Visit to a university group that studies building on Mars. They want a six-wheeled rover that prints a hollow shelter module on the ground beneath itself, picks it up and drives off with it. They will build ten a year for their own experiments and change them often, so each must come apart with hand tools. Cost matters moderately: a middle-range machine.

**Module.** At least 700 x 320 x 200 mm, printed within an eight-hour shift. The rover then carries it with 5 kg of load near its middle. Each rover also needs a light module of the same form, for driving trials.

**Feed and power while printing.** Their store blows sulfur-mortar prills, 0.15 to 0.3 mm, through 6 x 4 mm tube at 10 kPa at most. The mortar weighs 2.3 g/cm³ and must leave at about 135 °C. The site gives 12 V at 10 A. A tracker sends position and heading by radio.

**Driving.** Loaded: 0.1 m/s, slopes of 15°, steps of 50 mm, and turning on the spot. Half an hour on its own energy, recharged by sunlight within five hours, with the sun only 30° up and the rover facing any way.

**Size.** It must pass a 900 mm doorway and fit a crate 1.1 m long and 0.7 m high. Two people lift it, so 30 kg at most with the light module aboard.

**Surroundings.** A dry sand yard, 5 to 35 °C, with students close by. One push must stop every drive and the heat, nothing may restart by itself, and a lifted module must stay up.

**Workshop.** The group can cut, machine, print and assemble metal and plastics. Nearby firms offer casting, moulding, sheet work, welding, gear cutting, heat treatment, coating and circuit boards.

**Design reasoning**

## What the yard asks

I set the module at 786 x 364 x 225 mm. With a 4 mm bead its skin weighs 9 to 10 kg, taken as 10, against 4 kg for the light one. The rover with the light module is estimated at 24 kg, so it rolls at 24 + 6 + 5 = 35 kg, or 57 N a wheel.

- **Slope of 15°:** 89 N of weight and 50 N of rolling drag (0.15) need 1.9 N m a wheel.
- **Turning on the spot:** four end wheels scrub at 0.6 x 229 N, 375 mm from the middle. Six wheels 330 mm out must each push 26 N, or 2.1 N m.
- **Lifting:** 10 kg of module, 5 of load and 3.6 of moving rails and gantry make 183 N.
- **Printing:** 10 kg is 4.35 litres. At 0.2 cm³/s that takes 6 hours.

## A portal that is its own printer

| Choice | Taken | Alternative, and why it loses |
|---|---|---|
| Long print axis | The wheels drive the rover along the print | A carriage on long rails: 700 mm of print and a 99 mm head need 800 mm of rail each side, which a bridge only 181 mm long would have to carry and lower |
| Suspension | Rocker and bogie each side, no springs | Sprung wheels sink when 15 kg is picked up, and take belly clearance |
| Levelling the bridge | Gears on a cross shaft | A bar pivoted on the bridge's middle stands where the solar panel's swivel must be |
| Lifting the module | The print lift also lowers the rails that hold it | A separate jack each side adds two drives |

The rocker pivots lie midway between the outer axles, which are 750 mm apart. The bogie pivot lies midway between its own two, so each wheel carries a sixth.

## Legs, gears and wheels

The arms are 22 mm thick, with a sunk web outside and a covered cable channel inside. Three times the wheel load on the rear arm, 172 N at 347 mm from the boss, gives 60 N m. On a section modulus of about 2,200 mm³ that is 27 MPa, far below the yield of 6061-T6.

The differential has 54-tooth rocker gears and 18-tooth pinions of module 1. An idler on the left makes the rockers turn opposite ways. A wheel stalled on a step at 6 N m pushes 74 N at the ground, 347 mm below the pivot. That is 26 N m, or up to 950 N on a tooth 5 mm wide: about 610 MPa, and 690 on the idler's 14 teeth, hence case-hardened steel.

Each wheel motor lies in a fixed tube, with the hub on two 35 x 47 mm bearings around it. The drum's middle falls between them, so the gearbox carries torque only. It gives 2.2 N m rated and 6 peak. At 160°/s and 81 mm radius the top speed is 0.23 m/s.

## One lift, two jobs

A worm gear motor on each side turns a Tr8 x 2 screw. At 120 N and a friction of 0.15 the screw needs 0.105 N m, and the motor gives 0.12. Evenly shared, the lift carries 91 N a side. With the load at the edge of the flat roof, 114 mm off the middle, and the head parked on that side, it is about 110 N, before friction in the guides.

For the first 80 mm the rails, which slide on steel posts, sink with the gantry until the module stands on the ground. Eight bronze pins then draw in and the carriages run on alone, 266 mm in all. The screw rises 5.2°, against a friction angle of 5.9° when greased (0.1), so it only just locks. The worm's own locking must be confirmed before the module is trusted to stay up without power.

The windows in the module hang on 8 mm pin noses. The 12 mm shoulders behind are wider than the 11 mm windows and hold it sideways.

## Head and nozzle reach

The head crosses on two 8 mm rods. A force of 10 N at mid-span bends them 0.16 mm. The traverse gives 0.1 N m on a 7 mm pinion radius, or 14 N, rated at 12. Bushes, bead and hose coil take about 8.

The nozzle reaches 184 mm to each side and the walls' middles lie at 180, which leaves 4 mm for steering drift. It prints from 2 to 234 mm above the ground.

A hollow auger spreads the prills about 0.6 mm thick against a 150 °C barrel for some 2 seconds. A 100 W heater grips the barrel, and a zirconia ring keeps most of the heat from the aluminium head.

## Sun from any side

The 50 W panel lying flat would give 25 W with the sun at 30°, less than the 2 A charger draws. To leave margin for dust and haze, it swivels ±170° and tilts ±25°. The tilt drive has 2.2 N m; the 2.1 kg panel needs about 0.3. Tolerance rings slip when the panel is knocked: the tilt at 5 N m, a push of 14 N on its edge.

## Materials and processes at ten a year

No hard tooling pays except one simple mould for the hollow module.

| Pieces | Material | Process, and what it asks |
|---|---|---|
| Bridge tray, shoulders, rockers, bogies, rails, head body | 6061-T6 | Milled; rounded inside corners, mostly 2.5 to 5 mm |
| Motor tubes, hub shells, drive bells | 6061-T6 | Turned; seats on one axis |
| Sheet lids and covers, panel pan | 5052-H32 | Laser cut; only the pan is bent, with open corners |
| Rocker gears, differential pinions, idler | 16MnCr5 | Turned, hobbed, case-hardened |
| Rail posts | 42CrMo4 | Milled |
| Carriages; ram pins | Brass; phosphor bronze | Milled; turned |
| Auger, barrel, nozzle | Stainless 420 | Turned and hardened against sand; auger and barrel ground |
| Drums, hopper, tilt barrel, switch pod | PA12 | Printed; 0.5 mm play at plain seats, bearing seat reamed |
| Light module | HDPE | Rotationally moulded, then routed |

Motors, bearings, seals, lead screws, rack, heater, solar laminate, battery packs and switches are bought.

## Cables and hose

Wheel cables pass through the shoulders and rocker gears into the arm channels, with slack in the bogie legs. The rams' leads roll in a brass duct inside each rail. The feed hose ends at a block on the bridge, so a pull from the store never reaches the head. From there a coil of hose and cords follows the head.

## Assembly and service

1. Bolt the shoulders to the tray and fit the cross shaft.
2. Build gantry, rails and ram blocks as one unit and slide it up on to the posts.
3. Add suspension, wheels, boards, swivel and panel.
4. Drive over the module, run the pins out and lift.

The bridge lid is split under the panel, so each half slides out. A wheel comes off with one hub cap.

## Check against the brief

| Target | Verdict |
|---|---|
| Module size, and a light copy | Met: both 786 x 364 x 225 mm. The crew must lay in an air former to carry the roof |
| Eight-hour shift, 135 °C | 6 hours by flow, while the heater gets over 4 A; melting to be tested |
| Feed tube and pressure | Tube fits; feeding to be tested |
| Site supply | About 90 W of 120 on average. Unchecked, heater and six wheels at once would draw 14 A, and the wheels alone 16 at their peak of 2.7 each, against 10. So on this supply the controller must hold the wheels to their rated 1 A each, move panel and rams only while they stand, and throttle the heater to what the rest leave, with a filter on the control board to smooth its pulses; none of this is in the model yet. Wheels 6 A, lifts, traverse and auger 1.6, relays and electronics about 0.8 make 8.4, which leaves the heater 1.6 at worst. The mortar alone takes about 50 W, or 4 A, so the print must then slow down. The peaks, and whether the barrel stays hot enough, are to be tested |
| Tracker by radio | Radio and aerial fitted; steering by it to be tested |
| 5 kg carried | To be tested: about 110 of 120 N at the worse side, before friction in the guides; if that passes 10 N, the lift motors must be stronger |
| 0.1 m/s, 15° slope | Torque not shown: 1.9 of 2.2 N m leaves out the hub seals' friction and assumes a drag of 0.15, so both must be measured; grip in sand to be tested |
| Turning on the spot | To be tested: scrubbing takes 2.1 N m and drag in sand adds about 0.7, which is over the 2.2 rated but under the 6 peak; how long the motors bear it must be worked out |
| 50 mm step | About 35 mm stays under the belly; grip to be tested |
| Half an hour's driving | Met by calculation: 5 Ah at 6.8 A, electronics included, is 44 minutes |
| Recharge in five hours | About 2.5 hours plus taper; to be tested |
| Doorway and crate | Met: 780 wide, 912 long, 596 high at full tilt |
| 30 kg | Estimated 24; to be weighed |
| Stop, no restart, module stays up | Designed in, to be tested once the boards are built: two relays in series, a new command to restart, a lift whose worm must be shown to lock |
| Dust, 5 to 35 °C | To be tested |
| Hand tools | Missed at bonded and pressed joints: the differential pinions, bonded to the cross shaft, even keep the shoulders on the bridge. They need a screwed fixing |
| Cost | Not costed; quotes are needed before release |

Weak spots, still open:

- The pins stand only 98 mm apart, so a 5 kg load more than about 130 mm off the middle, or 80 mm on the light module, tips the module by about 2°, until the windows' sides meet the pins. If the group's loads lie that far out, the ram blocks must be longer.
- The panel can reach the module or the bridge. The controller holds its tilt to 23° with a module aboard and to 11° when swivelled across, where it still gives about 33 W.
- At the swivel's end stops, a push against the stop is not relieved by the tolerance ring. Stop pin and bracket must be sized for it.
- The lift motors are held to 140 N a side by their drivers; a hand at the middle could feel both, or 280 N. So the controller must set less, by limits still to be programmed. Downward it allows 50 N a side, which with 35 N of rails and gantry puts 135 N on a hand. Upward it allows 70 N a side without a module, 100 with the light one and 130 with the printed one; less the weight lifted, a hand above feels at most 140, 126 and 136 N. This is to be tested with a force gauge; a stiff guide may stop the lift early, as the worse side alone needs 110 N.
- A hand under the sinking module bears its weight, up to 183 N with load and rails, whatever the motors do. The controller lowers it at 2 mm/s, must be made to do so only while the order is held, and the crew must keep their hands out. With students close by, a guard or contact edge must be added too.
- Panel and bridge shade the aerial, so the tracker must stand close.
- The shroud leaves the last 8.5 mm of barrel and nozzle bare, at up to 150 °C. The yard needs a barrier while it prints.

design.py (build123d, millimetres) builds the pieces and their assembly, and ends with product, the parts list, where each made piece names the folder of its shop programs. Its other words: bodies: what moves as one, the first standing still; joins: how the copies of a body hold; joints: a tree, each at 0 in the pose drawn; stops: copies that meet at the end of a range; couples: gears, screws, belts and cables; followers: pushed along until they touch; rolls: how it runs on the floor; springs: their two ends; cables: drawn only; order: each copy with the way it comes from, and how far; show: about six seconds of the product at work; along: threaded on before the wire is fixed; carries: the load of its use; yearly: how many are made in a year; spec: the ratings, loads, sizes and flows of such a product; drives: what moves each axis; tools: tool points with their payload. Part 1 of 5:

FILE: design.py
"""A printing portal on a six-wheel rocker-bogie, with the module that it has printed aboard."""

import functools
import math

from build123d import *


RIGHT, LEFT = SIDES = (-1, 1)  # the sign of y; the bogie end, +x, is the front
LEAD_IN = 0.5  # chamfer on seats, spigots and shaft ends
PRESS, BOND = 0.01, 0.04  # interference of a bearing, which a shoulder locates; play for retaining compound
REAM_OVER, PRINT_PLAY = 0.03, 0.5  # play of a reamed seat in plastic; play across a printed seat
MILL_R = 3.5  # milled inside corners
PIN_SLOT = 0.5  # the second of two close fits is a slot, so much longer than wide, that points at the first

# Stock sheet
COVER_T, LID_T, DECK_T, BRACKET_T, DISC_T = 1.21, 1.52, 2.66, 3.04, 9.53

# Metric screws: pitch, clearance hole, key
PITCH = {1.6: 0.35, 2: 0.4, 2.5: 0.45, 3: 0.5, 4: 0.7, 5: 0.8, 6: 1}
CLEAR = {1.6: 1.8, 2: 2.2, 2.5: 2.9, 3: 3.4, 4: 4.5, 5: 5.5}
CAP_HEAD = {1.6: (3, 1.5), 2: (3.8, 1.5), 2.5: (4.5, 2), 3: (5.5, 2.5), 4: (7, 3)}  # ISO 4762: across, key
BUTTON_HEAD = {2.5: (4.7, 1.4, 1.5), 3: (5.7, 1.65, 2), 4: (7.6, 2.2, 2.5)}  # ISO 7380: across, high, key
SUNK_HEAD, SUNK_KEY = 2.24, {3: 2, 4: 2.5, 5: 3}  # ISO 10642: head across, in diameters

# Ball bearings: bore, outside, width
HUB_BEARING = (35, 47, 7)  # 6807
ROCKER_BEARING = (12, 28, 8)  # 6001
BOGIE_BEARING = (12, 24, 6)  # 6901
LIFT_BEARING = (8, 16, 5)  # 688
TILT_BEARING = (6, 13, 5)  # 686
AUGER_BEARING = (6, 12, 4)  # MR126

# Skeleton
AXLE_X, AXLE_Z = 375, 81
ROCKER_Z, ROCKER_SWING = 347, 20
BOGIE_X, BOGIE_Z, BOGIE_SWING = 188, 272, 45
ARM_Y, ARM_T = 243, 22
WHEEL_Y = ARM_Y + ARM_T

# Rocker, from its pivot
ARM_W, FRONT_ARM_W, MID_LEG_W = 26, 29, 21
FLANGE_W, WEB_SINK = 4, 5  # the raised edges, and the sunk web between them
LEG_END = 19  # past the axle
FORK = (BOGIE_X, BOGIE_Z - ROCKER_Z)
FRONT_ARM = [(0, 0), (BOGIE_X, FORK[1] + 5)]
REAR_ARM = [(0, 0), (-173, -74), (-256, -230), (-AXLE_X, AXLE_Z - ROCKER_Z)]
BOSS_D, BOSS_H, BOSS_RECESS_D = 56, 28, 26
CHEEK_D, CHEEK_TAIL, CHEEK_T, FORK_PLAY = 45, (-20, 5), 6, 0.5
CHEEK_SCREWS = [(-24, 14), (-33, 14)]  # from the bogie's pivot
FORK_D = 39
RACE_LAND_D, BOGIE_WEB_D = 15.5, 21  # each touches only one ring of a bearing

# Bogie, from its pivot
BOGIE_T, BOGIE_HUB_D = ARM_T - FORK_PLAY, 36
FRONT_LEG = [(0, 0), (156, -73), (AXLE_X - BOGIE_X, AXLE_Z - BOGIE_Z)]
MID_LEG = [(0, 0), (-BOGIE_X, AXLE_Z - BOGIE_Z)]
PIN_CAP_D, PIN_CAP_H, PIN_PILOT = 30, 4, 2
NECK_D, NECK_ROOM_D = 29, 44  # the cables pass round the hub

# Covered cable channels in the arms' inner faces
CHANNEL_W, CHANNEL_DEPTH, COVER_W, COVER_PLAY, COVER_SCREW_OFF = 7, 7, 18, 0.3, 6.3
COVER_START = 35  # from a pivot
COVER_SINK = {"mid leg": 1.5}  # this leg swings past the ram blocks, so its screw heads lie below its face
SLACK_W, SLACK_ROOMS = 13, {"mid leg": [(63, 229)], "front leg": [(63, 144), (8, 85)]}  # along each stretch: a swinging bogie draws or gives 14 of cable
FORK_CHANNEL = [(-29, 22.5), (-4, 16)]  # from the bogie's pivot

# Rocker pivot and differential
DIFF_MODULE, ROCKER_TEETH, PINION_TEETH, IDLER_TEETH, DIFF_FACE = 1, 54, 18, 14, 6
GEAR_Y, GEAR_NECK_D, SLEEVE_D, SLEEVE_END, GEAR_LIP = 234.5, 50, 32, 21, 1
GEAR_CIRCLE_R, GEAR_SCREW_ANGLES, CABLE_ANGLE = 20.5, (222, 246, 294, 318), 125
STOP_PIN_D, STOP_PIN_L, STOP_PIN_OUT = 5, 12, 4
SHAFT_D, SHAFT_ANGLE, PINION_L, PINION_FACE, PINION_HUB_D = 8, 60, 12.5, 5, 12
KEY_W, KEY_L, KEY_SINK = 2, 10, 1.2  # DIN 6885
SHAFT_BUSH = (8, 10, 8)
IDLER_STUB_D, IDLER_FLANGE_D, IDLER_FLANGE_T, IDLER_STUB_TAP = 7, 16, 2.5, 6.5
STUB_HEAD_D, STUB_HEAD_H, PIVOT_CAP_D, PIVOT_CAP_H = 20, 2.8, 25, 4
STUB_SHORT = 0.3  # so that the cap clamps the inner rings and their spacer
PRELOAD_WIRE, PRELOAD_R, PRELOAD_COILS, PRELOAD_PITCH, PRELOAD_TURN = 1.8, 5.4, 15.5, 1.9, 150  # a torsion spring on the cross shaft
PRELOAD_Y, PRELOAD_LEG, PRELOAD_BEND, PRELOAD_TAIL = 134.8, 20, 2.7, 6

# Wheel, outward from the leg's outer face
DRUM_FROM, DRUM_TO, RIM_R, CROWN_R, DRUM_WALL = 9, 121, 74, 78.5, 3.5
CLEATS, CLEAT_H, CLEAT_MARGIN, CLEAT_GAP = 9, 2.5, 3, 3
SPOKES, SPOKE_W, SPOKE_SWEEP, SPOKE_TURN = 9, 6, ((8, 23), (42, 13), (68, -1)), -3  # sweep: radius, angle
DISC_R, DISC_RING_R, DISC_HUB_R, DISC_FACE = 69.5, 64.5, 13, DRUM_TO - DISC_T
RIM_SCREW_R, RIM_LUG_T = 66.5, 5.5
HUB_CAP_D, HUB_CAP_H = 22, 4
BELL_END = DRUM_TO - 0.8  # the cap clamps the thinnest plate before it meets the bell
BLOCK_W, BLOCK_H = 52, 20
BLOCK_RELIEF = 2  # beside the leg: a raised middle wheel passes the rocker
# The hub inside the drum
BLOCK_FLOOR, BLOCK_BORE, BLOCK_SPIGOT_D, BLOCK_SPIGOT_H, BLOCK_SCREW_OFF = 5, 34, 12, 3, 10
TUBE_FLANGE_T, TUBE_SCREW_R, TUBE_NOSE_T, MOTOR_FACE = 4, 22.5, 3, 98
HUB_SEAL = (38, 50, 7)  # DIN 3760
HUB_BEARINGS_AT, SEAL_AT = (42, 67), 32.5
CIRCLIP_T, CIRCLIP_GROOVE_D, CIRCLIP_GROOVE_W = 1.5, 33, 1.6  # DIN 471, 35 x 1.5
SHELL_D, SHELL_FROM, SHELL_TO, SHELL_SCREW_R = 60, 32, 75, 26.8
BELL_FLANGE_T, BELL_D, BELL_NOSE_D, BELL_NOSE_AT, BELL_SET_AT = 4, 42, 24, 104, 107.8
DRIVE_SPIGOT_D, DRIVE_PIN_D, DRIVE_PIN_L, DRIVE_PIN_AT = 10, 4, 12, (0, -8.5)
SHAFT_SET_D = 5  # the set screw covers the whole flat of a motor's shaft

# Brushless gear motor of the wheels and the tilt
GEARBOX_D, GEARBOX_L, MOTOR_D, MOTOR_L = 30, 52, 26, 91.8
MOTOR_PILOT_D, MOTOR_SCREW_R, MOTOR_SHAFT_D, MOTOR_SHAFT_L, MOTOR_FLAT = 13, 13, 6, 14, 2.5
MOTOR_SOCKET_D, MOTOR_SOCKET_L, MOTOR_PLUG_L = 4, 5, 12

# Worm gear motors of the lift and the swivel: a coreless motor with its encoder, a spur stage and a worm
WORM_BOX, WORM_END, WORM_CAN_D, WORM_CAN_L, WORM_CAN_AT = (20, 24, 15), 9, 16, 28, 8.2
WORM_SHAFT_D, WORM_FLAT, WORM_SCREWS, WORM_SCREW_SEAT = 4, 1.5, [(-6, -12), (6, -12)], 9
LIFT_SHAFT_L, SWIVEL_SHAFT_L, WORM_PLAIN = 6, 12, 0.5

# N20 gear motor of the rams, the auger and the traverse
N20_W, N20_H, N20_GEARS, N20_CAN, N20_TAGS, N20_ENCODER = 12, 10, 9, 15, 3, 8
N20_PILOT_D, N20_SHAFT_D, N20_SHAFT_L, N20_FLAT, N20_SCREW_OFF = 4, 3, 10, 1, 4.5

# Bridge
BRIDGE_Z, BRIDGE_H, BRIDGE_Y = 369, 35, 150
BRIDGE_REAR, BRIDGE_FRONT, BRIDGE_RAKE, BRIDGE_CORNER = -88, 93, 11, 24
TRAY_H = BRIDGE_H - DECK_T
# Inside the bridge
TRAY_FLOOR, TRAY_WALL, TRAY_END_WALL, TRAY_R = 2.5, 3, 10, 5
LID_GAP, LID_BOSSES = 0.2, [(75, 0), (-82, -30)]  # the lid is parted under the panel, and each half slides out from under the barrel
LID_SCREWS = [(x, s * 144.5) for x in (-78, -8, 8, 48) for s in SIDES] + LID_BOSSES
BUTT_SCREWS = [(x, z) for x in (-12.5, 27) for z in (379, 386.5)]
BUTT_DOWEL, CABLE_WINDOW, CABLE_WINDOW_D = (-23, 381), (2, 381), 14
PACK, PACK_AT, PAD_T = (50, 76, 25), (51.5, 84), 7
FENCE_H, FENCE_T, FENCE_ON = 3.5, 2.3, 10
BOARD_T, BOARD_POST_H, BOARD_POST_R, BOARD_HOLE_IN = 1.6, 4.5, 3.3, 4
CONTROL_BOARD, CONTROL_AT = (86, 82), (-35, 93)
POWER_BOARD, POWER_AT = (92, 84), (-36, -92)
POWER_PLUGS = {"right rear wheel": (0, -37.5), "right middle wheel": (14, -37.5), "right front wheel": (28, -37.5), "left rear wheel": (-13.5, 37.5), "left middle wheel": (-13.5, 30),
               "left front wheel": (0.5, 30), "tilt": (0.5, 37.5), "right pack": (33, 20.5), "left pack": (16, 20.5), "link": (-29, 20.5), "panel": (-41.5, 4), "socket": (-15.5, 13),
               "stop": (-13.5, 22.5), "button": (-2, 22.5), "bus": (-41.5, 22)}
CONTROL_PLUGS = {"right lift": (-12, -37), "right rams": (7, -37), "swivel": (26, -37), "head": (-21, 37), "left rams": (3, 37), "left lift": (23, 37),
                 "heater": (-37, 22), "link": (-27, -20.5), "bus": (-39, -10), "tilt sensor": (38, -27), "aerial": (35, 14), "loader": (1, -22)}
XT30_RISE, XT30_REACH = 2.7, 18  # the lying power plugs: their leads leave so far over the board, and so far inboard of the socket's middle
SOCKET_Z, SOCKET_Y, SUPPLY_D, AERIAL_Y, AERIAL_D = 384, 30, 13, 0, 6.35  # on the rear wall
HEAD_CORD_HOLE, HEAD_CORD_HOLE_D, CORD_GROMMET_L, TIE_HEAD = (-76, -43), 7.5, 4, (3.6, 5, 4.7)

# Feed hose, 6 x 4, and its block on the bridge's rear wall, from the hose's way in
HOSE_D, HOSE_BORE, CARTRIDGE_D, CARTRIDGE_L, CARTRIDGE_COLLAR = 6, 4, 10, 10, 3  # push-in cartridges for tube of 6
HOSE_Y, HOSE_Z, HOSE_OUT, HOSE_BEND_R = -58, 376, 8, 7
HOSE_BLOCK_W, HOSE_BLOCK_TOP, HOSE_FLANGE_T, HOSE_SCREW, HOSE_EYE_D = 14, 8, 5, (12.5, 3), 5

# Shoulder, from the rocker's pivot and the lug's inner face
RAIL_Y = 225
SHOULDER_W, SHOULDER_TOP, LUG_D, LUG_T, LUG_CHEEK = 62, 392 - ROCKER_Z, 70, 16, 19
SHOULDER_UNDER, SHOULDER_L = BRIDGE_Z - ROCKER_Z, RAIL_Y - BRIDGE_Y
NOTCH_X, NOTCH_FROM, NOTCH_TO = -13, -59, -23  # the hopper parks in the right shoulder
LID_SLOT = (20, 7)
# Inside the shoulder
SHOULDER_FLOOR, GEAR_ROOM_AT, PINION_ROOM_AT, MOTOR_ROOM_END, MOTOR_ROOM_REAR = 3, 9, 2.5, -2.5, -21.5
SHOULDER_REAR_WALL = SHOULDER_W / 2 + MOTOR_ROOM_REAR
SHOULDER_CABLE, SHOULDER_CABLE_D = (-13, 30.5), 10
SHOULDER_LID_SCREWS = [(27, -46), (27, -16), (-26, -12)]
GEAR_COVER_SCREWS = [(-23, 38), (0, -32)]
RAIL_SCREWS = [(x, y) for x in (-13.5, 13.5) for y in (-16, 1)]
RAIL_CABLE, RAIL_CABLE_D = (-11.6, -12), 3
LIFT_BOSS_W, LIFT_BOSS_END, LIFT_LIP, RELIEF_R = 20, -25.7, 1.5, 6.6

# Switch pod behind the left shoulder, x rearward. It holds the emergency stop clear of the panel
POD_REAR, POD_UNDER, POD_BACK, POD_FACE, POD_WALL, POD_FLANGE = 88.5, 18, -51.5, -6, 3, (5, 12)
POD_SCREWS, POD_SCREW_TAP, POD_LID_SCREWS = [(26.5, 0), (38.5, 0)], 8.2, [(37, -45.5), (82.5, -45.5)]
POD_CABLE, POD_SPIGOT_D = (32, -38), 8
SWITCHES_Y, STOP_X, STOP_D, STOP_TRAVEL, BUTTON_X, BUTTON_D, BUTTON_TRAVEL = 32, 72, 16, 4, 47, 12, 1.5

# Rail: a mast that slides on a post, as a fork-lift's does
RAIL_W, RAIL_DEPTH, RAIL_WALL, RAIL_FLANGE, RAIL_FOOT_Z = 48, 23, 3, 3.5, 90
RAIL_L = BRIDGE_Z - RAIL_FOOT_Z
RAIL_HOLE_D, RAIL_HOLES_Z = 28, [130 + 46 * k for k in range(4)]
# Inside the rail
RAIL_GAP, RAIL_DROP = 0.5, 80  # off the lug; down to where the module stands on the ground
GUIDE_W, GUIDE_T, GUIDE_PLAY, GROOVE_PITCH, GROOVE_CUTTER_D = 44, 6, 0.1, 11, 32
EAR_X, EAR_H, EAR_R = 13.5, 5.5, 2.5
POST_FROM_Z, POST_TO_Z, POST_PAD_W, POST_PAD_Z, RAIL_STOP_X = 198, 360, 38, 324, 15.5
POST_SLOT_W = RAIL_HOLE_D + 1
FOOT_H, FOOT_SCREW_OFF, FOOT_HOLE_D, FOOT_DRAIN_D = 8, 14, 10, 5
FOOT_CUP_D, FOOT_CUP_H, FOOT_CUP_FLOOR = 14, 5, 2  # it shuts in the lift screw's end
DUCT, DUCT_WALL, DUCT_Z, DUCT_EXIT_D, DUCT_KEY_D = (11, 4), 0.3, (104, 360), 8, 3.2  # the rams' leads run in it
LEAD_TUBE_END, LOOP_PITCH, LOOP_Z, LOOP_PIN_D = 272, 4.1, 315, 3

# Ram block, outward from its inner face
RAM_Y, RAM_BLOCKS_Z, RAM_X, RAM_BLOCK_H, RAM_BLOCK_T = 200, (108, 201), 49, 36, 41
RAM_D, RAM_L, RAM_STROKE = 12, 28, 20
RAM_TIP_D, RAM_TIP_AT, RAM_NOSE_D, RAM_NOSE_AT, RAM_SHOULDER_AT = 1, -8, 8, -3, 3  # drawn in; run out, the shoulders stand 1 off the module
# Inside the ram block
RAM_BODY_T, RAM_PLATE_H, RAM_GEAR_AT, RAM_GEAR_ROOM, RAM_JOURNAL_D, RAM_JOURNAL_END = 28.5, 31, 32.3, 36.6, 5, 39
RAM_MODULE, RAM_PINION_TEETH, RAM_GEAR_TEETH, RAM_FACE, RAM_MOTOR_ANGLE = 0.5, 20, 44, 3.7, 206
RAM_THREAD, RAM_NUT_L, RAM_KEY_AT, RAM_KEY_R = 5, 26.2, 5, 3.7
RAM_COVER_SCREW, RAM_MOUNT_SCREW, RAM_CABLE, RAM_CABLE_D, RAM_GROMMET_L, RAM_WIRE_D = (31, 10.5), (15, 3), (17, -7), 4.5, 15, 3
RAM_DOWEL, RAM_DOWEL_D, RAM_DOWEL_L, RAM_DOWEL_IN = (22, 0), 3, 10, 5

# Gantry
ROD_Z, ROD_X, ROD_D, LIFT_TRAVEL = 350, 15, 8, 266
LIFT_Y, LIFT_D, LIFT_LEAD = 209, 8, 2  # Tr8 x 2
# Inside the rail
CARRIAGE_Y, CARRIAGE_PLAY, ROD_SOCKET, TONGUE_TOP, CARRIAGE_NOTCH_X = 199, 0.25, 11, -3, 9
LIFT_NUT, LIFT_NUT_RISE, LIFT_SCREW_END = (18, 12, 12), 4, 88  # at the first layer the nut still has three turns of the screw
COUPLING_D, COUPLING_Z, COUPLING_BORE, COUPLING_SOCKET, COUPLING_LEAD, COUPLING_PIN_D, COUPLING_PIN_L = 9.5, 360.5, 6, 5, 0.5, 2, 8
LIFT_CLIP_T, LIFT_GROOVE_D, LIFT_GROOVE_W = 0.8, 7.6, 0.9  # DIN 471, 8 x 0.8

# Print head, from the middle between the rods
HEAD_W, HEAD_FRONT, HEAD_TOP, HEAD_DECK, HEAD_UNDER, HEAD_R = 30, 43, 14.5, 17.5, -30, 2
HEAD_Y, HEAD_STEPS = HEAD_W / 2 - CARRIAGE_Y, ((3, -16.5), (13, -24))  # parked against the right carriage; its underside steps down toward the front
TAIL_X, TAIL_W = -56, 14  # narrow, to pass the ram pins
HOPPER_FRONT, HOPPER_TOP, HOPPER_LID_T, HOPPER_BLEND, HOPPER_BEVEL = -15, 48, 2, 4, 1.2
NOZZLE_X = 28
SHROUD_END, SHROUD_TIP_W, NOZZLE_TIP = -73.5, 22, -82
SHROUD_BAND = 5  # straight, for the vise
# Inside the head
RACK_MODULE, RACK_PINION_TEETH, RACK_PINION_FACE, TRAVERSE_MOTOR_X = 0.5, 28, 5, -19.5
HEAD_BUSH, AUGER_SEAL, THROAT_D = (8, 10, 8), (8, 12, 3), 15
MOTOR_COVER_T, MOTOR_COVER_SCREWS, DECK_SCREWS = 3.5, [(-31, -10), (-31, 10)], [(-52, 0), (-5, -9.5), (38, -9.5)]
HOPPER_WALL, CATCH_W, CATCH_T, CATCH_L, CATCH_BARB = 2, 8, 1.2, 10, (0.85, 1.4)
CATCH_PULL = 0.4  # the grooves lie so much lower than the lid's barbs, whose arms stay bent and draw the lid on to the rim
CHUTE_D, CHUTE_AT, FUNNEL_FROM, FUNNEL_TO = 6, -1.5, 19.5, 35.5  # the chute falls at 45 degrees, and passes between the rods at this height
INLET_Z, INLET_D, INLET_OUT = 36.5, 12.6, 4  # on the head's middle, within the tail's width, where it passes the ram pins
VENT, VENT_LEDGE = (23, 24, 1), 2
LEVEL_Z, LEVEL_D, LEVEL_LEAD_X, LEVEL_LEAD_D = 25, 8, -38, 4  # the level sensor's face lies flush in the funnel's rear slope
CORD_Z, CORD_ROOM, CORD_ROOM_W, CORD_FLOOR, ENCODER_DUCT_X = 2, (-48, -25), 10, -2.5, -41
WIRE_WAY_Y, WIRE_WAY_W, WIRE_WAY_Z, HEATER_DUCT, HEATER_DUCT_D = 9.5, 5.5, 9, (39, 4), 4
AUGER_MOTOR_Z, AUGER_TOP, AUGER_END, AUGER_LEAD_IN, AUGER_SHOULDER_D = -11, -12.2, -69.5, 1.2, 7.4
AUGER_CORE_D, AUGER_LEAD, AUGER_GROOVE, AUGER_HOLLOW_D, AUGER_HOLLOW_TO, AUGER_PLUG_L = 12.8, 10, 8.7, 11, -24, 4
BREAK_D, BREAK_L, BREAK_SEAT = 17, 6, 1
BARREL_END, BARREL_D, BARREL_BORE, BARREL_SCREW_R = -77.5, 16, 14, 11
BARREL_WAIST_R, BARREL_EAR_R, BARREL_FLANGE_T = 9.5, 3, 2.7
HEATER_D, HEATER_L, HEATER_GRIP, SHROUD_LIP, SHROUD_SCREW_OFF = 19, 33, 0.06, 1.5, 11.5
SHROUD_RELIEF_D, SHROUD_RELIEF_OFF = 8, 12.5
NOZZLE_THREAD, NOZZLE_PITCH, NOZZLE_THREAD_L, NOZZLE_BORE, NOZZLE_COLLAR_D, NOZZLE_FLATS = 8, 0.75, 5.3, 4, 11.5, 10

# Swivel
SLEW_Z, SLEW_BORE, SLEW_D, SLEW_H, SLEW_INNER_R, SLEW_OUTER_R = 383, 20, 70, 12, 14, 28.5  # crossed roller bearing 20 x 70 x 12
SWIVEL_MODULE, SWIVEL_TEETH, SWIVEL_PINION_TEETH, SWIVEL_FACE, SWIVEL_RANGE = 1, 84, 14, 5, 170
SWIVEL_LAND, SWIVEL_NECK_D, SWIVEL_SPIGOT_D, SWIVEL_BORE = 0.6, 40, 22, 14
SWIVEL_MOTOR_Z, BRACKET_SCREWS = 388.5, [(0, 14), (-16, -14)]
SWIVEL_PIN_R, SWIVEL_PIN_D, SWIVEL_PIN_L = 37.3, 3, 12
SLIP_RING, SWIVEL_HUB_D, SWIVEL_HUB_L = (6, 7, 7), 10, 3.5

# Tilt barrel and panel, from the tilt axis
TILT_Z, TILT, TILT_RANGE = 425, 18, 25
PAD_Z, PAD_W, PAD_L, PAD_TOP = 404.6, 60, 136, -6
BARREL_R, BARREL_RISE, BARREL_Y, TILT_LUG_Y, TILT_LUG_T = 35.5, 16.5, 70, 71, 9
PANEL_L, PANEL_W, PANEL_H, PANEL_RISE, PANEL_SHIFT = 678, 446, 7.5, 19.5, 7
# Inside the barrel and the panel
ROOF_R, ROOF_T, ROOF_SPLIT, TROUGH_W, PAD_FLOOR, MOTOR_WALL, BEARING_WALL = 18.3, 1.6, 1, 40, 4, 4, 7
ROOF_SCREW_X, PANEL_SCREW_X, CORE_T, LAMINATE_T, PANEL_LEAD_Y, PANEL_LEAD_D, PANEL_LEAD_L = 26, 26, 3, 3.2, 49, 6, 8
LAMINATE_IN = 2  # from the panel's edge, which leaves the bent rim its tolerance
PANEL_GROMMET = 9.5, 3  # flange and length; the flange is bonded to the pan's floor, in a hole of the core
TILT_PIN_L, MAGNET, TILT_SENSOR, TILT_SENSOR_Y = 16, (6, 3), (12, 12, 3.5), 56.5
TILT_RING, TILT_SLEEVE_L = (16, 18, 7), 7.5
PANEL_PLUG_D = 8.5  # flush over each screw, so that the panel comes off whole

# The printed module
MODULE_L, MODULE_H, MODULE_X, MODULE_Z = 786, 225, -6, 80
MODULE_W = 364
MODULE_TOP_R, MODULE_FOOT_R, MODULE_END_R = 68, 46, 45
MODULE_WALL = 4.5
RECESS, RECESS_Z, RECESS_R = (244, 112, 24), 86, 7
RECESS_RIM_R, RECESS_FLOOR_R = 6, 2
MARK_D, MARK_DEPTH, MARK_PITCH, MARKS, MARK_Z = 36, 1.5, 76, 9, 97
WINDOW_W, WINDOW_H, WINDOW_DEPTH = 11, 18, 24  # the ram pins' sockets: upright slots, which a bead of 4 x 2 closes by one step and a span of 8
PORT_X, PORT_D = -100, 80  # in the roof, round the valve of the air former

UP = (Align.CENTER, Align.CENTER, Align.MIN)
DOWN = (Align.CENTER, Align.CENTER, Align.MAX)
FLIP = Rot(180, 0, 0)


# Places worked out from the sizes


def polar(r, angle, centre=(0, 0)):
    return (centre[0] + r * math.cos(math.radians(angle)), centre[1] + r * math.sin(math.radians(angle)))


def heading(a, b):
    return math.degrees(math.atan2(b[1] - a[1], b[0] - a[0]))


def toward(a, b, distance, aside=0):
    """The point that lies so far from a on the way to b, and so far to the left of that way."""
    return polar(aside, heading(a, b) + 90, polar(distance, heading(a, b), a))


def shifted(points, by):
    return [(x + by[0], y + by[1]) for x, y in points]


def mesh(turn, teeth, direction, mate_teeth):
    """How far a gear is turned that lies in this direction from a gear with that turn."""
    return direction + 180 - (0.5 - (direction - turn) * teeth / 360) * 360 / mate_teeth


SHAFT_R = DIFF_MODULE * (ROCKER_TEETH + PINION_TEETH) / 2
IDLER_R = DIFF_MODULE * (ROCKER_TEETH + IDLER_TEETH) / 2
IDLER_SPAN = DIFF_MODULE * (PINION_TEETH + IDLER_TEETH) / 2
IDLER_ANGLE = SHAFT_ANGLE + math.degrees(math.acos((SHAFT_R**2 + IDLER_R**2 - IDLER_SPAN**2) / (2 * SHAFT_R * IDLER_R)))
SHAFT_AT, IDLER_AT = polar(SHAFT_R, SHAFT_ANGLE), polar(IDLER_R, IDLER_ANGLE)
SHAFT_END, STUB_L = GEAR_Y + DIFF_FACE, ARM_Y + SLEEVE_END - STUB_SHORT - RAIL_Y
IDLER_TURN = mesh(0, ROCKER_TEETH, IDLER_ANGLE, IDLER_TEETH)
PINION_TURN = {RIGHT: mesh(0, ROCKER_TEETH, SHAFT_ANGLE, PINION_TEETH) % (360 / PINION_TEETH),
               LEFT: mesh(IDLER_TURN, IDLER_TEETH, heading(IDLER_AT, SHAFT_AT), PINION_TEETH) % (360 / PINION_TEETH)}
KEY_TWIST = PINION_TURN[LEFT] - PINION_TURN[RIGHT]  # between the cross shaft's keyways: the bridge then stands level
PRELOAD_SLOPE = math.degrees(math.asin((ROCKER_Z + SHAFT_AT[1] - BRIDGE_Z - TRAY_FLOOR - PRELOAD_R - PRELOAD_WIRE / 2) / PRELOAD_LEG))  # its leg's tip lies on the tray's floor
ANCHOR_Y = PRELOAD_Y - PRELOAD_COILS * PRELOAD_PITCH - PRELOAD_BEND - PRELOAD_TAIL / 2
ANCHOR_TURN = math.degrees(math.asin((CAP_HEAD[3][0] + PRELOAD_WIRE) / 2 / math.hypot(PRELOAD_R, PRELOAD_BEND)) - math.atan2(PRELOAD_BEND, PRELOAD_R)) - PRELOAD_SLOPE
RAIL_OUT, RAIL_INSIDE = RAIL_Y - RAIL_GAP, RAIL_Y - RAIL_GAP - RAIL_WALL
POST_Y = RAIL_INSIDE - GUIDE_T - GUIDE_PLAY / 2  # its inner face
EAR_Z = BRIDGE_Z - EAR_H  # the ears' underside, the carriages' top and the underside of the lift bearings' bosses
RAIL_STOP_Z = EAR_Z - RAIL_DROP - CAP_HEAD[4][0] / 2
RAM_MOTOR = polar(RAM_MODULE * (RAM_PINION_TEETH + RAM_GEAR_TEETH) / 2, RAM_MOTOR_ANGLE, (RAM_X, 0))
SWIVEL_MOTOR = (-SWIVEL_MODULE * (SWIVEL_TEETH + SWIVEL_PINION_TEETH) / 2, 0)
SWIVEL_GEAR_Z = SLEW_Z + SLEW_H
LEGS = [(-AXLE_X, heading(*REAR_ARM[-2:])), (0, heading(*MID_LEG)), (AXLE_X, heading(*FRONT_LEG[-2:]))]  # axle, and the way the leg reaches it
THIRDS, SIXTHS, DIAGONALS = range(0, 360, 120), range(0, 360, 60), range(45, 360, 90)

# Each channel's cover: its middle line, and its screws
LEG_LINES = {"mid leg": MID_LEG, "front leg": FRONT_LEG}
FRONT_COVER_END = toward(FRONT_ARM[1], FRONT_ARM[0], 57)
COVERS = {
    "rear arm": ([toward(*REAR_ARM[:2], COVER_START), *REAR_ARM[1:]],
                 [toward(*REAR_ARM[:2], 58, COVER_SCREW_OFF), toward(*REAR_ARM[1:3], 20, -COVER_SCREW_OFF),
                  toward(*REAR_ARM[1:3], 155, COVER_SCREW_OFF), toward(*REAR_ARM[2:], 98, -COVER_SCREW_OFF)]),
    "front arm": ([toward(*FRONT_ARM, COVER_START), FRONT_COVER_END],
                  [toward(*FRONT_ARM, 58, COVER_SCREW_OFF), toward(*FRONT_ARM, 135, -COVER_SCREW_OFF)]),
    "front leg": ([toward(*FRONT_LEG[:2], COVER_START), *FRONT_LEG[1:]],
                  [toward(*FRONT_LEG[:2], 52, COVER_SCREW_OFF), toward(*FRONT_LEG[:2], 155, -COVER_SCREW_OFF), toward(*FRONT_LEG[1:], 96, COVER_SCREW_OFF)]),
    "mid leg": ([toward(*MID_LEG, COVER_START), MID_LEG[1]],
                [toward(*MID_LEG, 52, COVER_SCREW_OFF), toward(*MID_LEG, 240, -COVER_SCREW_OFF)]),
}


# Sketches and holes that several pieces share


def section(*corners):
    """Half the section of a round piece, from corners (diameter, z) or (diameter, z, chamfer)."""
    points = [(c[0] / 2, c[1]) for c in corners]
    outline = []
    for k, (corner, point) in enumerate(zip(corners, points)):
        if len(corner) == 2:
            outline.append(point)
        else:
            outline += [toward(point, points[k - 1], corner[2]), toward(point, points[(k + 1) % len(points)], corner[2])]
    with BuildSketch(Plane.XZ) as half:
        Polygon(*outline, align=None)
    return half.sketch


def bar(points, width):
    """A bar along a cranked line, with square ends and mitred knees."""
    ways = [heading(a, b) for a, b in zip(points, points[1:])]
    turns = [(b - a + 180) % 360 - 180 for a, b in zip([ways[0], *ways], [*ways, ways[-1]])]
    edges = [[polar(hand * width / 2 / math.cos(math.radians(turn / 2)), way + turn / 2 + 90, point)
              for point, way, turn in zip(points, [ways[0], *ways], turns)] for hand in (-1, 1)]
    with BuildSketch() as flat:
        Polygon(*edges[0], *edges[1][::-1], align=None)
    return flat.sketch


def lane(points, width):
    """What a round cutter of that width leaves along a line."""
    with BuildSketch() as flat:
        for a, b in zip(points, points[1:]):
            with Locations(toward(a, b, math.dist(a, b) / 2)):
                SlotCenterToCenter(math.dist(a, b), width, rotation=heading(a, b))
    return flat.sketch


def pin_slot(point, width):
    """It takes a pin closely from side to side, and lets its distance from the piece's origin stray."""
    return lane([toward(point, (0, 0), way * PIN_SLOT / 2) for way in SIDES], width)


def arc_lane(radius, start, end, width):
    with BuildSketch() as flat:
        SlotArc(Edge.make_three_point_arc(*(polar(radius, a) for a in (start, (start + end) / 2, end))), width)
    return flat.sketch


def corners(flat, hollow=False):
    """The corners of a sketch in the making that point out of it, or those that point into it."""
    found = []
    for face in flat.faces():
        for vertex in face.vertices():
            at = Vector(vertex)
            ways = [edge % end * (1 - 2 * end) for edge in face.edges() for end in (0, 1) if (edge @ end - at).length < 1e-4]
            if (between := ways[0] + ways[1]).length > 0.05 and face.is_inside(at + between.normalized() * 0.05) != hollow:
                found.append(vertex)
    return found


def panel_of(x0, x1, y0, y1):
    with BuildSketch() as flat:
        Polygon((x0, y0), (x1, y0), (x1, y1), (x0, y1), align=None)
    return flat.sketch


def teeth(module, count):
    """An involute spur gear of 20 degrees, with a tooth on +x and a backlash of 0.06 module."""
    pitch = module * count / 2
    base, tip, root = pitch * math.cos(math.radians(20)), pitch + module, pitch - 1.25 * module
    unroll = lambda r: math.tan(a := math.acos(min(base / r, 1))) - a
    half = lambda r: math.degrees((math.pi / 2 - 0.06) / count + unroll(pitch) - unroll(r))
    radii = (max(base, root), pitch, tip)
    edges = []
    for middle in (360 * k / count for k in range(count)):
        rise, fall = ([polar(r, middle + hand * half(r)) for r in radii] for hand in (-1, 1))
        feet = [polar(root, middle + a) for a in (-half(root), half(root), 360 / count - half(root))]
        edges += [Edge.make_three_point_arc(*rise), Edge.make_line(rise[2], fall[2]), Edge.make_three_point_arc(*fall[::-1]), Edge.make_line(*feet[1:])]
        if base > root:
            edges += [Edge.make_line(feet[0], rise[0]), Edge.make_line(fall[0], feet[1])]
    return Face(Wire(edges))


def flatted_bore(d, flat):
    """For a motor's shaft, whose flat is toward +y."""
    with BuildSketch() as bore:
        Circle((d + BOND) / 2)
        add(panel_of(-d, d, flat + BOND / 2, d), mode=Mode.SUBTRACT)
    return bore.sketch


def at(flat, z):
    return Pos(0, 0, z) * flat


def tap_hole(d, depth):
    """At each location, a blind thread, with its core hole two pitches deeper."""
    core, bottom = d - PITCH[d], -depth - 2 * PITCH[d]
    revolve_at(section((0, 0), (d, 0), (d, -depth), (core, -depth), (core, bottom), (0, bottom - 0.3 * core)))


def seat(d, depth):
    """At each location, a bore with a lead-in."""
    revolve_at(section((0, 0), (d + 2 * LEAD_IN, 0), (d, -LEAD_IN), (d, -depth), (0, -depth)))


def sunk_hole(d, depth):
    """At each location, the hole of an ISO 10642 screw."""
    revolve_at(section((0, 0), (SUNK_HEAD * d, 0), (CLEAR[d], (CLEAR[d] - SUNK_HEAD * d) / 2), (CLEAR[d], -depth), (0, -depth)))


def hole(d, depth):
    Cylinder(d / 2, depth, align=DOWN, mode=Mode.SUBTRACT)


def revolve_at(half):
    add(Solid.revolve(half.face(), 360, Axis.Z), mode=Mode.SUBTRACT)


def from_above(points, z):
    return Locations(*[Pos(x, y, z) for x, y in points])


def from_below(points, z=0):
    return Locations(*[Pos(x, y, z) * FLIP for x, y in points])


def facing(point, way):
    """The location whose z points that way."""
    return Plane(point, z_dir=way).location


def both_ends(point):
    return [(-point[0], point[1]), point]


# Rockers and bogies: z = 0 is the inner face, +z points outboard


def leg_line(line):
    return [*line[:-1], toward(line[-1], line[-2], -LEG_END)]


def sunk_web(line, width, start, end):
    with BuildSketch() as web:
        add(bar([toward(*line[:2], start), *line[1:-1], toward(line[-1], line[-2], end)], width - 2 * FLANGE_W))
        fillet(corners(web), MILL_R)
    return web.sketch


def cheek():
    return lane([(0, 0), CHEEK_TAIL], CHEEK_D)


def fork_room():
    """What the bogie sweeps: the two flanks are its stops."""
    front = polar(70, heading(*FRONT_LEG[:2]) + BOGIE_SWING)
    mid = polar(70, heading(*MID_LEG) - BOGIE_SWING)
    with BuildSketch() as room:
        Circle(FORK_D / 2)
        Polygon(toward((0, 0), mid, 0, -MID_LEG_W / 2), toward((0, 0), mid, 70, -MID_LEG_W / 2), (-70, -40), (70, -40),
                toward((0, 0), front, 70, ARM_W / 2), toward((0, 0), front, 0, ARM_W / 2), align=None)
    return room.sketch


def cover_seat(name):
    (line, screws), depth = COVERS[name], COVER_T + COVER_SINK.get(name, 0)
    extrude(lane(line, COVER_W + COVER_PLAY), depth, mode=Mode.SUBTRACT)
    with from_below(screws, depth):
        tap_hole(2.5, 5.5)


def hub_seat(line, thickness):
    """A leg's end takes the hub block's spigot and its two screws, and lets the cable through."""
    with from_above([line[-1]], thickness):
        seat(BLOCK_SPIGOT_D, BLOCK_SPIGOT_H + 0.5)
        hole(CHANNEL_W, thickness)
    with from_above([toward(line[-1], line[-2], way * BLOCK_SCREW_OFF) for way in SIDES], thickness):
        tap_hole(5, 8.5)


@functools.cache
def make_right_rocker():
    with BuildPart() as rocker:
        with BuildSketch() as outline:
            Circle(BOSS_D / 2)
            add(bar(leg_line(REAR_ARM), ARM_W))
            add(bar([(0, 0), toward(FRONT_ARM[1], (0, 0), 12)], FRONT_ARM_W))
            add(Pos(FORK) * cheek())
            fillet(corners(outline, hollow=True), MILL_R)
        extrude(amount=BOSS_H)
        with BuildSketch(Plane.XY.offset(ARM_T)):  # all but the two bosses
            Rectangle(3 * AXLE_X, 3 * AXLE_X)
            Circle(BOSS_D / 2, mode=Mode.SUBTRACT)
            add(Pos(FORK) * cheek(), mode=Mode.SUBTRACT)
        extrude(amount=BOSS_H, mode=Mode.SUBTRACT)
        extrude(at(sunk_web(REAR_ARM, ARM_W, BOSS_D / 2 + 2, 22), ARM_T), -WEB_SINK, mode=Mode.SUBTRACT)
        extrude(at(sunk_web(FRONT_ARM, FRONT_ARM_W, BOSS_D / 2 + 2, 46), ARM_T), -WEB_SINK, mode=Mode.SUBTRACT)
        # fork
        extrude(Pos(FORK) * fork_room(), ARM_T + FORK_PLAY, mode=Mode.SUBTRACT)
        fillet(rocker.edges().filter_by(Axis.Z).filter_by(lambda edge: edge.length > ARM_T).sort_by(Axis.X)[-1], 0.5)  # the hood's tip
        with Locations((*FORK, ARM_T)):
            Cylinder(RACE_LAND_D / 2, FORK_PLAY, align=UP)
        with from_above([FORK], BOSS_H):
            seat(BOGIE_BEARING[0], BOSS_H)
        with from_below(shifted(CHEEK_SCREWS, FORK)):
            tap_hole(3, 7)
        # pivot
        with from_below([(0, 0)]):
            seat(SLEEVE_D, SLEEVE_END)
            hole(BOSS_RECESS_D, BOSS_H)
        with from_below([polar(GEAR_CIRCLE_R, a) for a in GEAR_SCREW_ANGLES]):
            tap_hole(3, 8)
        # cable channels
        ring = (heading(*FRONT_ARM), heading(*REAR_ARM[:2]) % 360)
        with BuildSketch():
            add(arc_lane(GEAR_CIRCLE_R + 0.5, ring[0] + 3, ring[1] - 3, CHANNEL_W))
            add(lane([polar(GEAR_CIRCLE_R + 1.5, ring[1]), *REAR_ARM[1:]], CHANNEL_W))
            add(lane([polar(GEAR_CIRCLE_R + 1.5, ring[0]), FRONT_COVER_END, *shifted(FORK_CHANNEL, FORK)], CHANNEL_W))
        extrude(amount=CHANNEL_DEPTH, mode=Mode.SUBTRACT)
        cover_seat("rear arm")
        cover_seat("front arm")
        hub_seat(REAR_ARM, ARM_T)
    return rocker.part


def make_left_rocker():
    return mirror(make_right_rocker(), Plane.YZ)


@functools.cache
def make_right_bogie():
    with BuildPart() as bogie:
        with BuildSketch() as outline:
            Circle(BOGIE_HUB_D / 2)
            add(bar(leg_line(FRONT_LEG), ARM_W))
            add(bar(leg_line(MID_LEG), MID_LEG_W))
            fillet(corners(outline, hollow=True), MILL_R)
        extrude(amount=BOGIE_T)
        for line, width in ((FRONT_LEG, ARM_W), (MID_LEG, MID_LEG_W)):
            extrude(at(sunk_web(line, width, BOGIE_HUB_D / 2 + 2, 22), BOGIE_T), -WEB_SINK, mode=Mode.SUBTRACT)
        with BuildSketch():
            Circle(NECK_ROOM_D / 2)
            for name, line in LEG_LINES.items():
                add(lane(line, CHANNEL_W))
                for a, b, room in zip(line, line[1:], SLACK_ROOMS[name]):
                    add(lane([toward(a, b, end) for end in room], SLACK_W))
            Circle(NECK_D / 2, mode=Mode.SUBTRACT)
        extrude(amount=CHANNEL_DEPTH, mode=Mode.SUBTRACT)
        with from_above([(0, 0)], BOGIE_T), Locations(Pos(), Pos(0, 0, -BOGIE_T) * FLIP):
            seat(BOGIE_BEARING[1] - PRESS, BOGIE_BEARING[2])
            hole(BOGIE_WEB_D, BOGIE_T)
        for name, line in LEG_LINES.items():
            cover_seat(name)
            hub_seat(line, BOGIE_T)
    return bogie.part


def make_left_bogie():
    return mirror(make_right_bogie(), Plane.YZ)


@functools.cache
def make_right_cheek():
    with BuildPart() as plate:
        extrude(cheek(), CHEEK_T)
        Cylinder(RACE_LAND_D / 2, CHEEK_T + FORK_PLAY, align=UP)
        with from_above([(0, 0)], CHEEK_T + FORK_PLAY):
            seat(BOGIE_BEARING[0], PIN_PILOT + 0.5)
        with from_below([(0, 0)]):
            sunk_hole(5, CHEEK_T)
        with from_below(CHEEK_SCREWS):
            sunk_hole(3, CHEEK_T)
    return plate.part


def make_left_cheek():
    return mirror(make_right_cheek(), Plane.YZ)


def arm_cover(name):
    """Flat, so that one turned over fits the left side."""
    line, screws = COVERS[name]
    with BuildPart() as cover:
        extrude(lane(line, COVER_W), COVER_T)
        with from_above(screws, COVER_T):
            hole(CLEAR[2.5], COVER_T)
    return cover.part


def make_rear_arm_cover():
    return arm_cover("rear arm")


def make_front_arm_cover():
    return arm_cover("front arm")


def make_front_leg_cover():
    return arm_cover("front leg")


def make_mid_leg_cover():
    return arm_cover("mid leg")


def make_bogie_pin():
    d, end = BOGIE_BEARING[0] - 0.01, -(BOSS_H - FORK_PLAY + PIN_PILOT)
    with BuildPart() as pin:
        revolve(section((0, end), (d, end, LEAD_IN), (d, 0), (PIN_CAP_D, 0), (PIN_CAP_D, PIN_CAP_H, 0.8), (0, PIN_CAP_H)))
        with from_below([(0, 0)], end):
            tap_hole(5, 10)
    return pin.part


def spacer(bore, d, length):
    with BuildPart() as ring:
        revolve(section((bore, 0), (d, 0, 0.3), (d, length, 0.3), (bore, length)))
    return ring.part


def make_bogie_spacer():
    return spacer(BOGIE_BEARING[0] + 0.1, RACE_LAND_D, BOGIE_T - 2 * BOGIE_BEARING[2])


# Rocker pivots and the differential


def make_rocker_gear():
    """The cartridge of a rocker's two bearings, and its wheel of the differential."""
    neck, d = ARM_Y - GEAR_Y, SLEEVE_D - 0.1
    end = neck + SLEEVE_END - 0.1
    with BuildPart() as gear:
        extrude(teeth(DIFF_MODULE, ROCKER_TEETH), DIFF_FACE)
        revolve(section((0, DIFF_FACE), (GEAR_NECK_D, DIFF_FACE), (GEAR_NECK_D, neck), (d, neck), (d, end, LEAD_IN), (0, end)))
        with from_above([(0, 0)], end):
            seat(ROCKER_BEARING[1] - PRESS, end - GEAR_LIP)
            hole(ROCKER_BEARING[1] - 3, end)
        with from_below([polar(GEAR_CIRCLE_R, a) for a in GEAR_SCREW_ANGLES]):
            hole(6, 3.2)
            hole(CLEAR[3], neck)
        with from_below(both_ends(polar(GEAR_CIRCLE_R, CABLE_ANGLE))):
            hole(CHANNEL_W, neck)
        with from_below([(0, -GEAR_CIRCLE_R)]):
            hole(STOP_PIN_D - 0.02, neck)
    return gear.part


ROCKER_BEARINGS_Y = (GEAR_Y + GEAR_LIP, ARM_Y + SLEEVE_END - ROCKER_BEARING[2])
ROCKER_SPACER_L = ROCKER_BEARINGS_Y[1] - ROCKER_BEARINGS_Y[0] - ROCKER_BEARING[2]


def make_rocker_spacer():
    return spacer(ROCKER_BEARING[1] - 3.5, ROCKER_BEARING[1] - 0.1, ROCKER_SPACER_L)


def make_stub_spacer():
    return spacer(ROCKER_BEARING[0] + 0.1, RACE_LAND_D, ROCKER_SPACER_L)


def make_rocker_stub():
    d, land, end = ROCKER_BEARING[0], ROCKER_BEARINGS_Y[0] - RAIL_Y, STUB_L
    with BuildPart() as stub:
        revolve(section((0, -STUB_HEAD_H), (STUB_HEAD_D, -STUB_HEAD_H, LEAD_IN), (STUB_HEAD_D, 0), (d + 0.03, 0), (d + 0.03, land - 1),
                        (d - 0.01, land - 0.5), (d - 0.01, end, LEAD_IN), (0, end)))
        with from_above([(0, 0)], end):
            tap_hole(5, 10)
    return stub.part


def make_pivot_cap():
    with BuildPart() as cap:
        revolve(section((0, 0), (RACE_LAND_D, 0), (RACE_LAND_D, 0.5), (PIVOT_CAP_D, 0.5), (PIVOT_CAP_D, PIVOT_CAP_H, LEAD_IN), (0, PIVOT_CAP_H)))
        with from_above([(0, 0)], PIVOT_CAP_H):
            sunk_hole(5, PIVOT_CAP_H)
    return cap.part


KEYWAY_TO = SHAFT_D / 2 + KEY_W - KEY_SINK + 0.1

def make_differential_pinion():
    """Keyed, and bonded flush with the shaft's end: at the end of the shaft's float the left one still clears its rocker's gear by 1."""
    with BuildPart() as pinion:
        extrude(teeth(DIFF_MODULE, PINION_TEETH), PINION_FACE)
        Cylinder(PINION_HUB_D / 2, PINION_L, align=UP)
        with from_above([(0, 0)], PINION_L):
            hole(SHAFT_D, PINION_L)
        extrude(panel_of(0, KEYWAY_TO, -KEY_W / 2, KEY_W / 2), PINION_L, mode=Mode.SUBTRACT)
    return pinion.part


def make_idler():
    """It spans two planes: the left pinion lies inboard of its rocker's gear, and turns it only through the idler."""
    with BuildPart() as idler:
        extrude(teeth(DIFF_MODULE, IDLER_TEETH), PINION_L)
        with from_above([(0, 0)], PINION_L):
            hole(IDLER_STUB_D + 0.03, PINION_L)
    return idler.part


def make_idler_stub():
    """The wall behind it is thin, so a screw draws its wide flange into a seat."""
    flange, end = IDLER_FLANGE_D - 0.02, IDLER_FLANGE_T + SHAFT_END - RAIL_Y - PINION_ROOM_AT
    with BuildPart() as stub:
        revolve(section((0, 0), (flange, 0, 0.3), (flange, IDLER_FLANGE_T), (IDLER_STUB_D, IDLER_FLANGE_T, 0.4), (IDLER_STUB_D, end, LEAD_IN), (0, end)))
        with from_below([(0, 0)]):
            tap_hole(3, IDLER_STUB_TAP)
    return stub.part


def key_seat(s):
    """On the cross shaft, which lies along z with its right end down."""
    return Rot(0, 0, -KEY_TWIST * (s == LEFT)) * Pos(SHAFT_D / 2 - KEY_SINK, 0, s * (SHAFT_END - PINION_L / 2)) * Rot(0, 90, 0)


def make_key():
    with BuildPart() as key:
        with BuildSketch():
            SlotOverall(KEY_L, KEY_W)
        extrude(amount=KEY_W)
    return key.part


ANCHOR = Pos(0, 0, ANCHOR_Y) * Rot(0, 0, ANCHOR_TURN + PINION_TURN[RIGHT]) * facing((0, (SHAFT_D - 0.03) / 2, 0), (0, 1, 0))  # on the shaft: the screw that the spring's tail bears on
PRELOAD_END = (PRELOAD_BEND, PRELOAD_R, -PRELOAD_COILS * PRELOAD_PITCH - PRELOAD_BEND - PRELOAD_TAIL)


def make_cross_shaft():
    with BuildPart() as shaft:
        Cylinder((SHAFT_D - 0.03) / 2, 2 * SHAFT_END)
        with Locations(*map(key_seat, SIDES)):
            add(make_key(), mode=Mode.SUBTRACT)
        with Locations(ANCHOR):
            hole(3, SHAFT_D)
    return shaft.part


def make_preload_spring():
    """Its 0.5 N m keep all three meshes on one flank, until a force of 4 N at the lowest nozzle."""
    wire, length = PRELOAD_WIRE / 2, PRELOAD_COILS * PRELOAD_PITCH
    with BuildPart() as spring:
        with BuildSketch(Plane.XZ):
            with Locations((PRELOAD_R, -length / 2)):
                Rectangle(PRELOAD_WIRE + 0.02, length + PRELOAD_WIRE + 0.02)
        revolve()
        with Locations(facing((0, -PRELOAD_R, 0), (1, 0, 0))):
            Cylinder(wire, PRELOAD_LEG, align=UP)
        with BuildLine(Plane.XZ.offset(-PRELOAD_R)) as tail:
            FilletPolyline((-0.5, -length), (PRELOAD_BEND, -length), PRELOAD_END[::2], radius=PRELOAD_BEND)
        with BuildSketch(Plane(PRELOAD_END)):
            Circle(wire)
        sweep(path=tail.line)
    return spring.part


# Wheels: z = 0 is the leg's outer face, +z points outboard

TUBE_FLANGE_TOP, BELL_FLANGE_TOP = BLOCK_H + TUBE_FLANGE_T, SHELL_TO + BELL_FLANGE_T
TUBE_END, CIRCLIP_AT = MOTOR_FACE + TUBE_NOSE_T, HUB_BEARINGS_AT[1] + HUB_BEARING[2]
TUBE_SCREWS = [polar(TUBE_SCREW_R, a) for a in DIAGONALS]
MOTOR_SCREWS = [polar(MOTOR_SCREW_R, a) for a in DIAGONALS]
SHELL_SCREWS = [polar(SHELL_SCREW_R, a + 30) for a in THIRDS]
RIM_SCREWS = [polar(RIM_SCREW_R, a + 90) for a in THIRDS]
BLOCK_SCREWS = [(0, way * BLOCK_SCREW_OFF) for way in SIDES]


def make_hub_block():
    with BuildPart() as block:
        with BuildSketch():
            RectangleRounded(BLOCK_W, BLOCK_W, 3)
        extrude(amount=BLOCK_H)
        with Locations(*both_ends(((BLOCK_W + ARM_W) / 2, 0))):
            Box(BLOCK_W, BLOCK_W, BLOCK_RELIEF, align=UP, mode=Mode.SUBTRACT)
        revolve(section((0, -BLOCK_SPIGOT_H), (BLOCK_SPIGOT_D - 0.05, -BLOCK_SPIGOT_H), (BLOCK_SPIGOT_D - 0.05, 0), (0, 0)))
        with from_above([(0, 0)], BLOCK_H):
            seat(BLOCK_BORE, BLOCK_H - BLOCK_FLOOR)
            hole(CHANNEL_W, BLOCK_H + BLOCK_SPIGOT_H)
        with from_above(BLOCK_SCREWS, BLOCK_FLOOR):
            sunk_hole(5, BLOCK_FLOOR)
        with from_above(TUBE_SCREWS, BLOCK_H):
            tap_hole(3, 7.5)
    return block.part


def make_motor_tube():
    d, spigot, bore, foot = HUB_BEARING[0] - 0.01, BLOCK_BORE - 0.04, GEARBOX_D + 0.4, BLOCK_H - 3
    groove_end = CIRCLIP_AT + CIRCLIP_GROOVE_W
    with BuildPart() as tube:
        revolve(section((bore, foot, 0.3), (spigot, foot, LEAD_IN), (spigot, BLOCK_H), (BLOCK_W, BLOCK_H), (BLOCK_W, TUBE_FLANGE_TOP),
                        (HUB_SEAL[0], TUBE_FLANGE_TOP), (HUB_SEAL[0], HUB_BEARINGS_AT[0], LEAD_IN), (d, HUB_BEARINGS_AT[0]),
                        (d, CIRCLIP_AT), (CIRCLIP_GROOVE_D, CIRCLIP_AT), (CIRCLIP_GROOVE_D, groove_end), (d, groove_end), (d, TUBE_END, LEAD_IN),
                        (MOTOR_PILOT_D + 0.05, TUBE_END), (MOTOR_PILOT_D + 0.05, MOTOR_FACE), (bore, MOTOR_FACE)))
        with from_above(TUBE_SCREWS, TUBE_FLANGE_TOP):
            hole(CLEAR[3], TUBE_FLANGE_T)
        with from_above(MOTOR_SCREWS, TUBE_END):
            sunk_hole(3, TUBE_NOSE_T)
    return tube.part


def make_hub_shell():
    seal_end, bore, web = SEAL_AT + HUB_SEAL[2], HUB_BEARING[1] - PRESS, HUB_BEARING[1] - 3
    with BuildPart() as shell:
        revolve(section((HUB_SEAL[1], SHELL_FROM, LEAD_IN), (SHELL_D, SHELL_FROM, LEAD_IN), (SHELL_D, SHELL_TO, LEAD_IN), (bore, SHELL_TO, LEAD_IN),
                        (bore, HUB_BEARINGS_AT[0]), (web, HUB_BEARINGS_AT[0]), (web, seal_end), (HUB_SEAL[1], seal_end)))
        with from_above(SHELL_SCREWS, SHELL_TO):
            tap_hole(3, 7.5)
    return shell.part


def make_hub_spacer():
    return spacer(HUB_BEARING[1] - 4, HUB_BEARING[1] - 0.1, HUB_BEARINGS_AT[1] - HUB_BEARINGS_AT[0] - HUB_BEARING[2])


def make_drive_bell():
    """Joins the hub shell to the motor's shaft, and carries the spoke disc on a pilot and a drive pin."""
    spigot, room, end = HUB_BEARING[1] - 0.04, HUB_BEARING[0] + 2, BELL_END
    with BuildPart() as bell:
        revolve(section((spigot - 2, CIRCLIP_AT), (spigot, CIRCLIP_AT, 0.3), (spigot, SHELL_TO), (SHELL_D, SHELL_TO), (SHELL_D, BELL_FLANGE_TOP, LEAD_IN),
                        (BELL_D, BELL_FLANGE_TOP), (BELL_D, BELL_NOSE_AT, 1), (BELL_NOSE_D, BELL_NOSE_AT), (BELL_NOSE_D, DISC_FACE),
                        (DRIVE_SPIGOT_D - 0.01, DISC_FACE), (DRIVE_SPIGOT_D - 0.01, end, LEAD_IN), (0, end), (0, TUBE_END + 1), (room, TUBE_END + 1), (room, SHELL_TO + 1.5), (spigot - 2, SHELL_TO + 1.5)))
        with from_above([DRIVE_PIN_AT], DISC_FACE):
            hole(DRIVE_PIN_D - 0.02, DRIVE_PIN_L / 2 + 0.6)
        with from_below([(0, 0)], TUBE_END + 1):
            hole(MOTOR_SHAFT_D + 0.02, MOTOR_FACE + MOTOR_SHAFT_L - TUBE_END - 0.5)
            hole(5, end - TUBE_END)
        with from_above(SHELL_SCREWS, BELL_FLANGE_TOP):
            hole(CLEAR[3], BELL_FLANGE_T)
        with Locations(facing((0, BELL_NOSE_D / 2, BELL_SET_AT), (0, 1, 0))):
            hole(SHAFT_SET_D, BELL_NOSE_D / 2)
    return bell.part


@functools.cache
def make_right_spoke_disc():
    with BuildPart() as disc:
        Cylinder(DISC_R, DISC_T, align=UP)
        with BuildSketch() as windows:
            Circle(DISC_RING_R)
            Circle(DISC_HUB_R, mode=Mode.SUBTRACT)
            for k in range(SPOKES):
                SlotArc(Edge.make_three_point_arc(*(polar(r, a + 90 + 360 * k / SPOKES) for r, a in SPOKE_SWEEP)), SPOKE_W, mode=Mode.SUBTRACT)
            fillet([v for v in corners(windows) if Vector(v).length > 2 * DISC_HUB_R], 2.5)
            fillet(corners(windows), 0.9)
        extrude(amount=DISC_T, mode=Mode.SUBTRACT)
        with from_below([(0, 0)]):
            hole(DRIVE_SPIGOT_D + 0.03, DISC_T)
        extrude(pin_slot(DRIVE_PIN_AT, DRIVE_PIN_D + 0.03), DISC_T, mode=Mode.SUBTRACT)
        with from_below(RIM_SCREWS):
            tap_hole(3, 5.5)
    return disc.part


def make_left_spoke_disc():
    return mirror(make_right_spoke_disc(), Plane.YZ)


def crown(rise, z0, z1):
    """The drum's section up to its crowned face, or to so much above it."""
    with BuildSketch(Plane.XZ) as half:
        with BuildLine():
            ThreePointArc((RIM_R + rise, DRUM_FROM), (CROWN_R + rise, (DRUM_FROM + DRUM_TO) / 2), (RIM_R + rise, DRUM_TO))
            Polyline((RIM_R + rise, DRUM_TO), (0, DRUM_TO), (0, DRUM_FROM), (RIM_R + rise, DRUM_FROM))
        make_face()
        add(panel_of(0, 2 * CROWN_R, z0, z1), mode=Mode.INTERSECT)
    return half.sketch
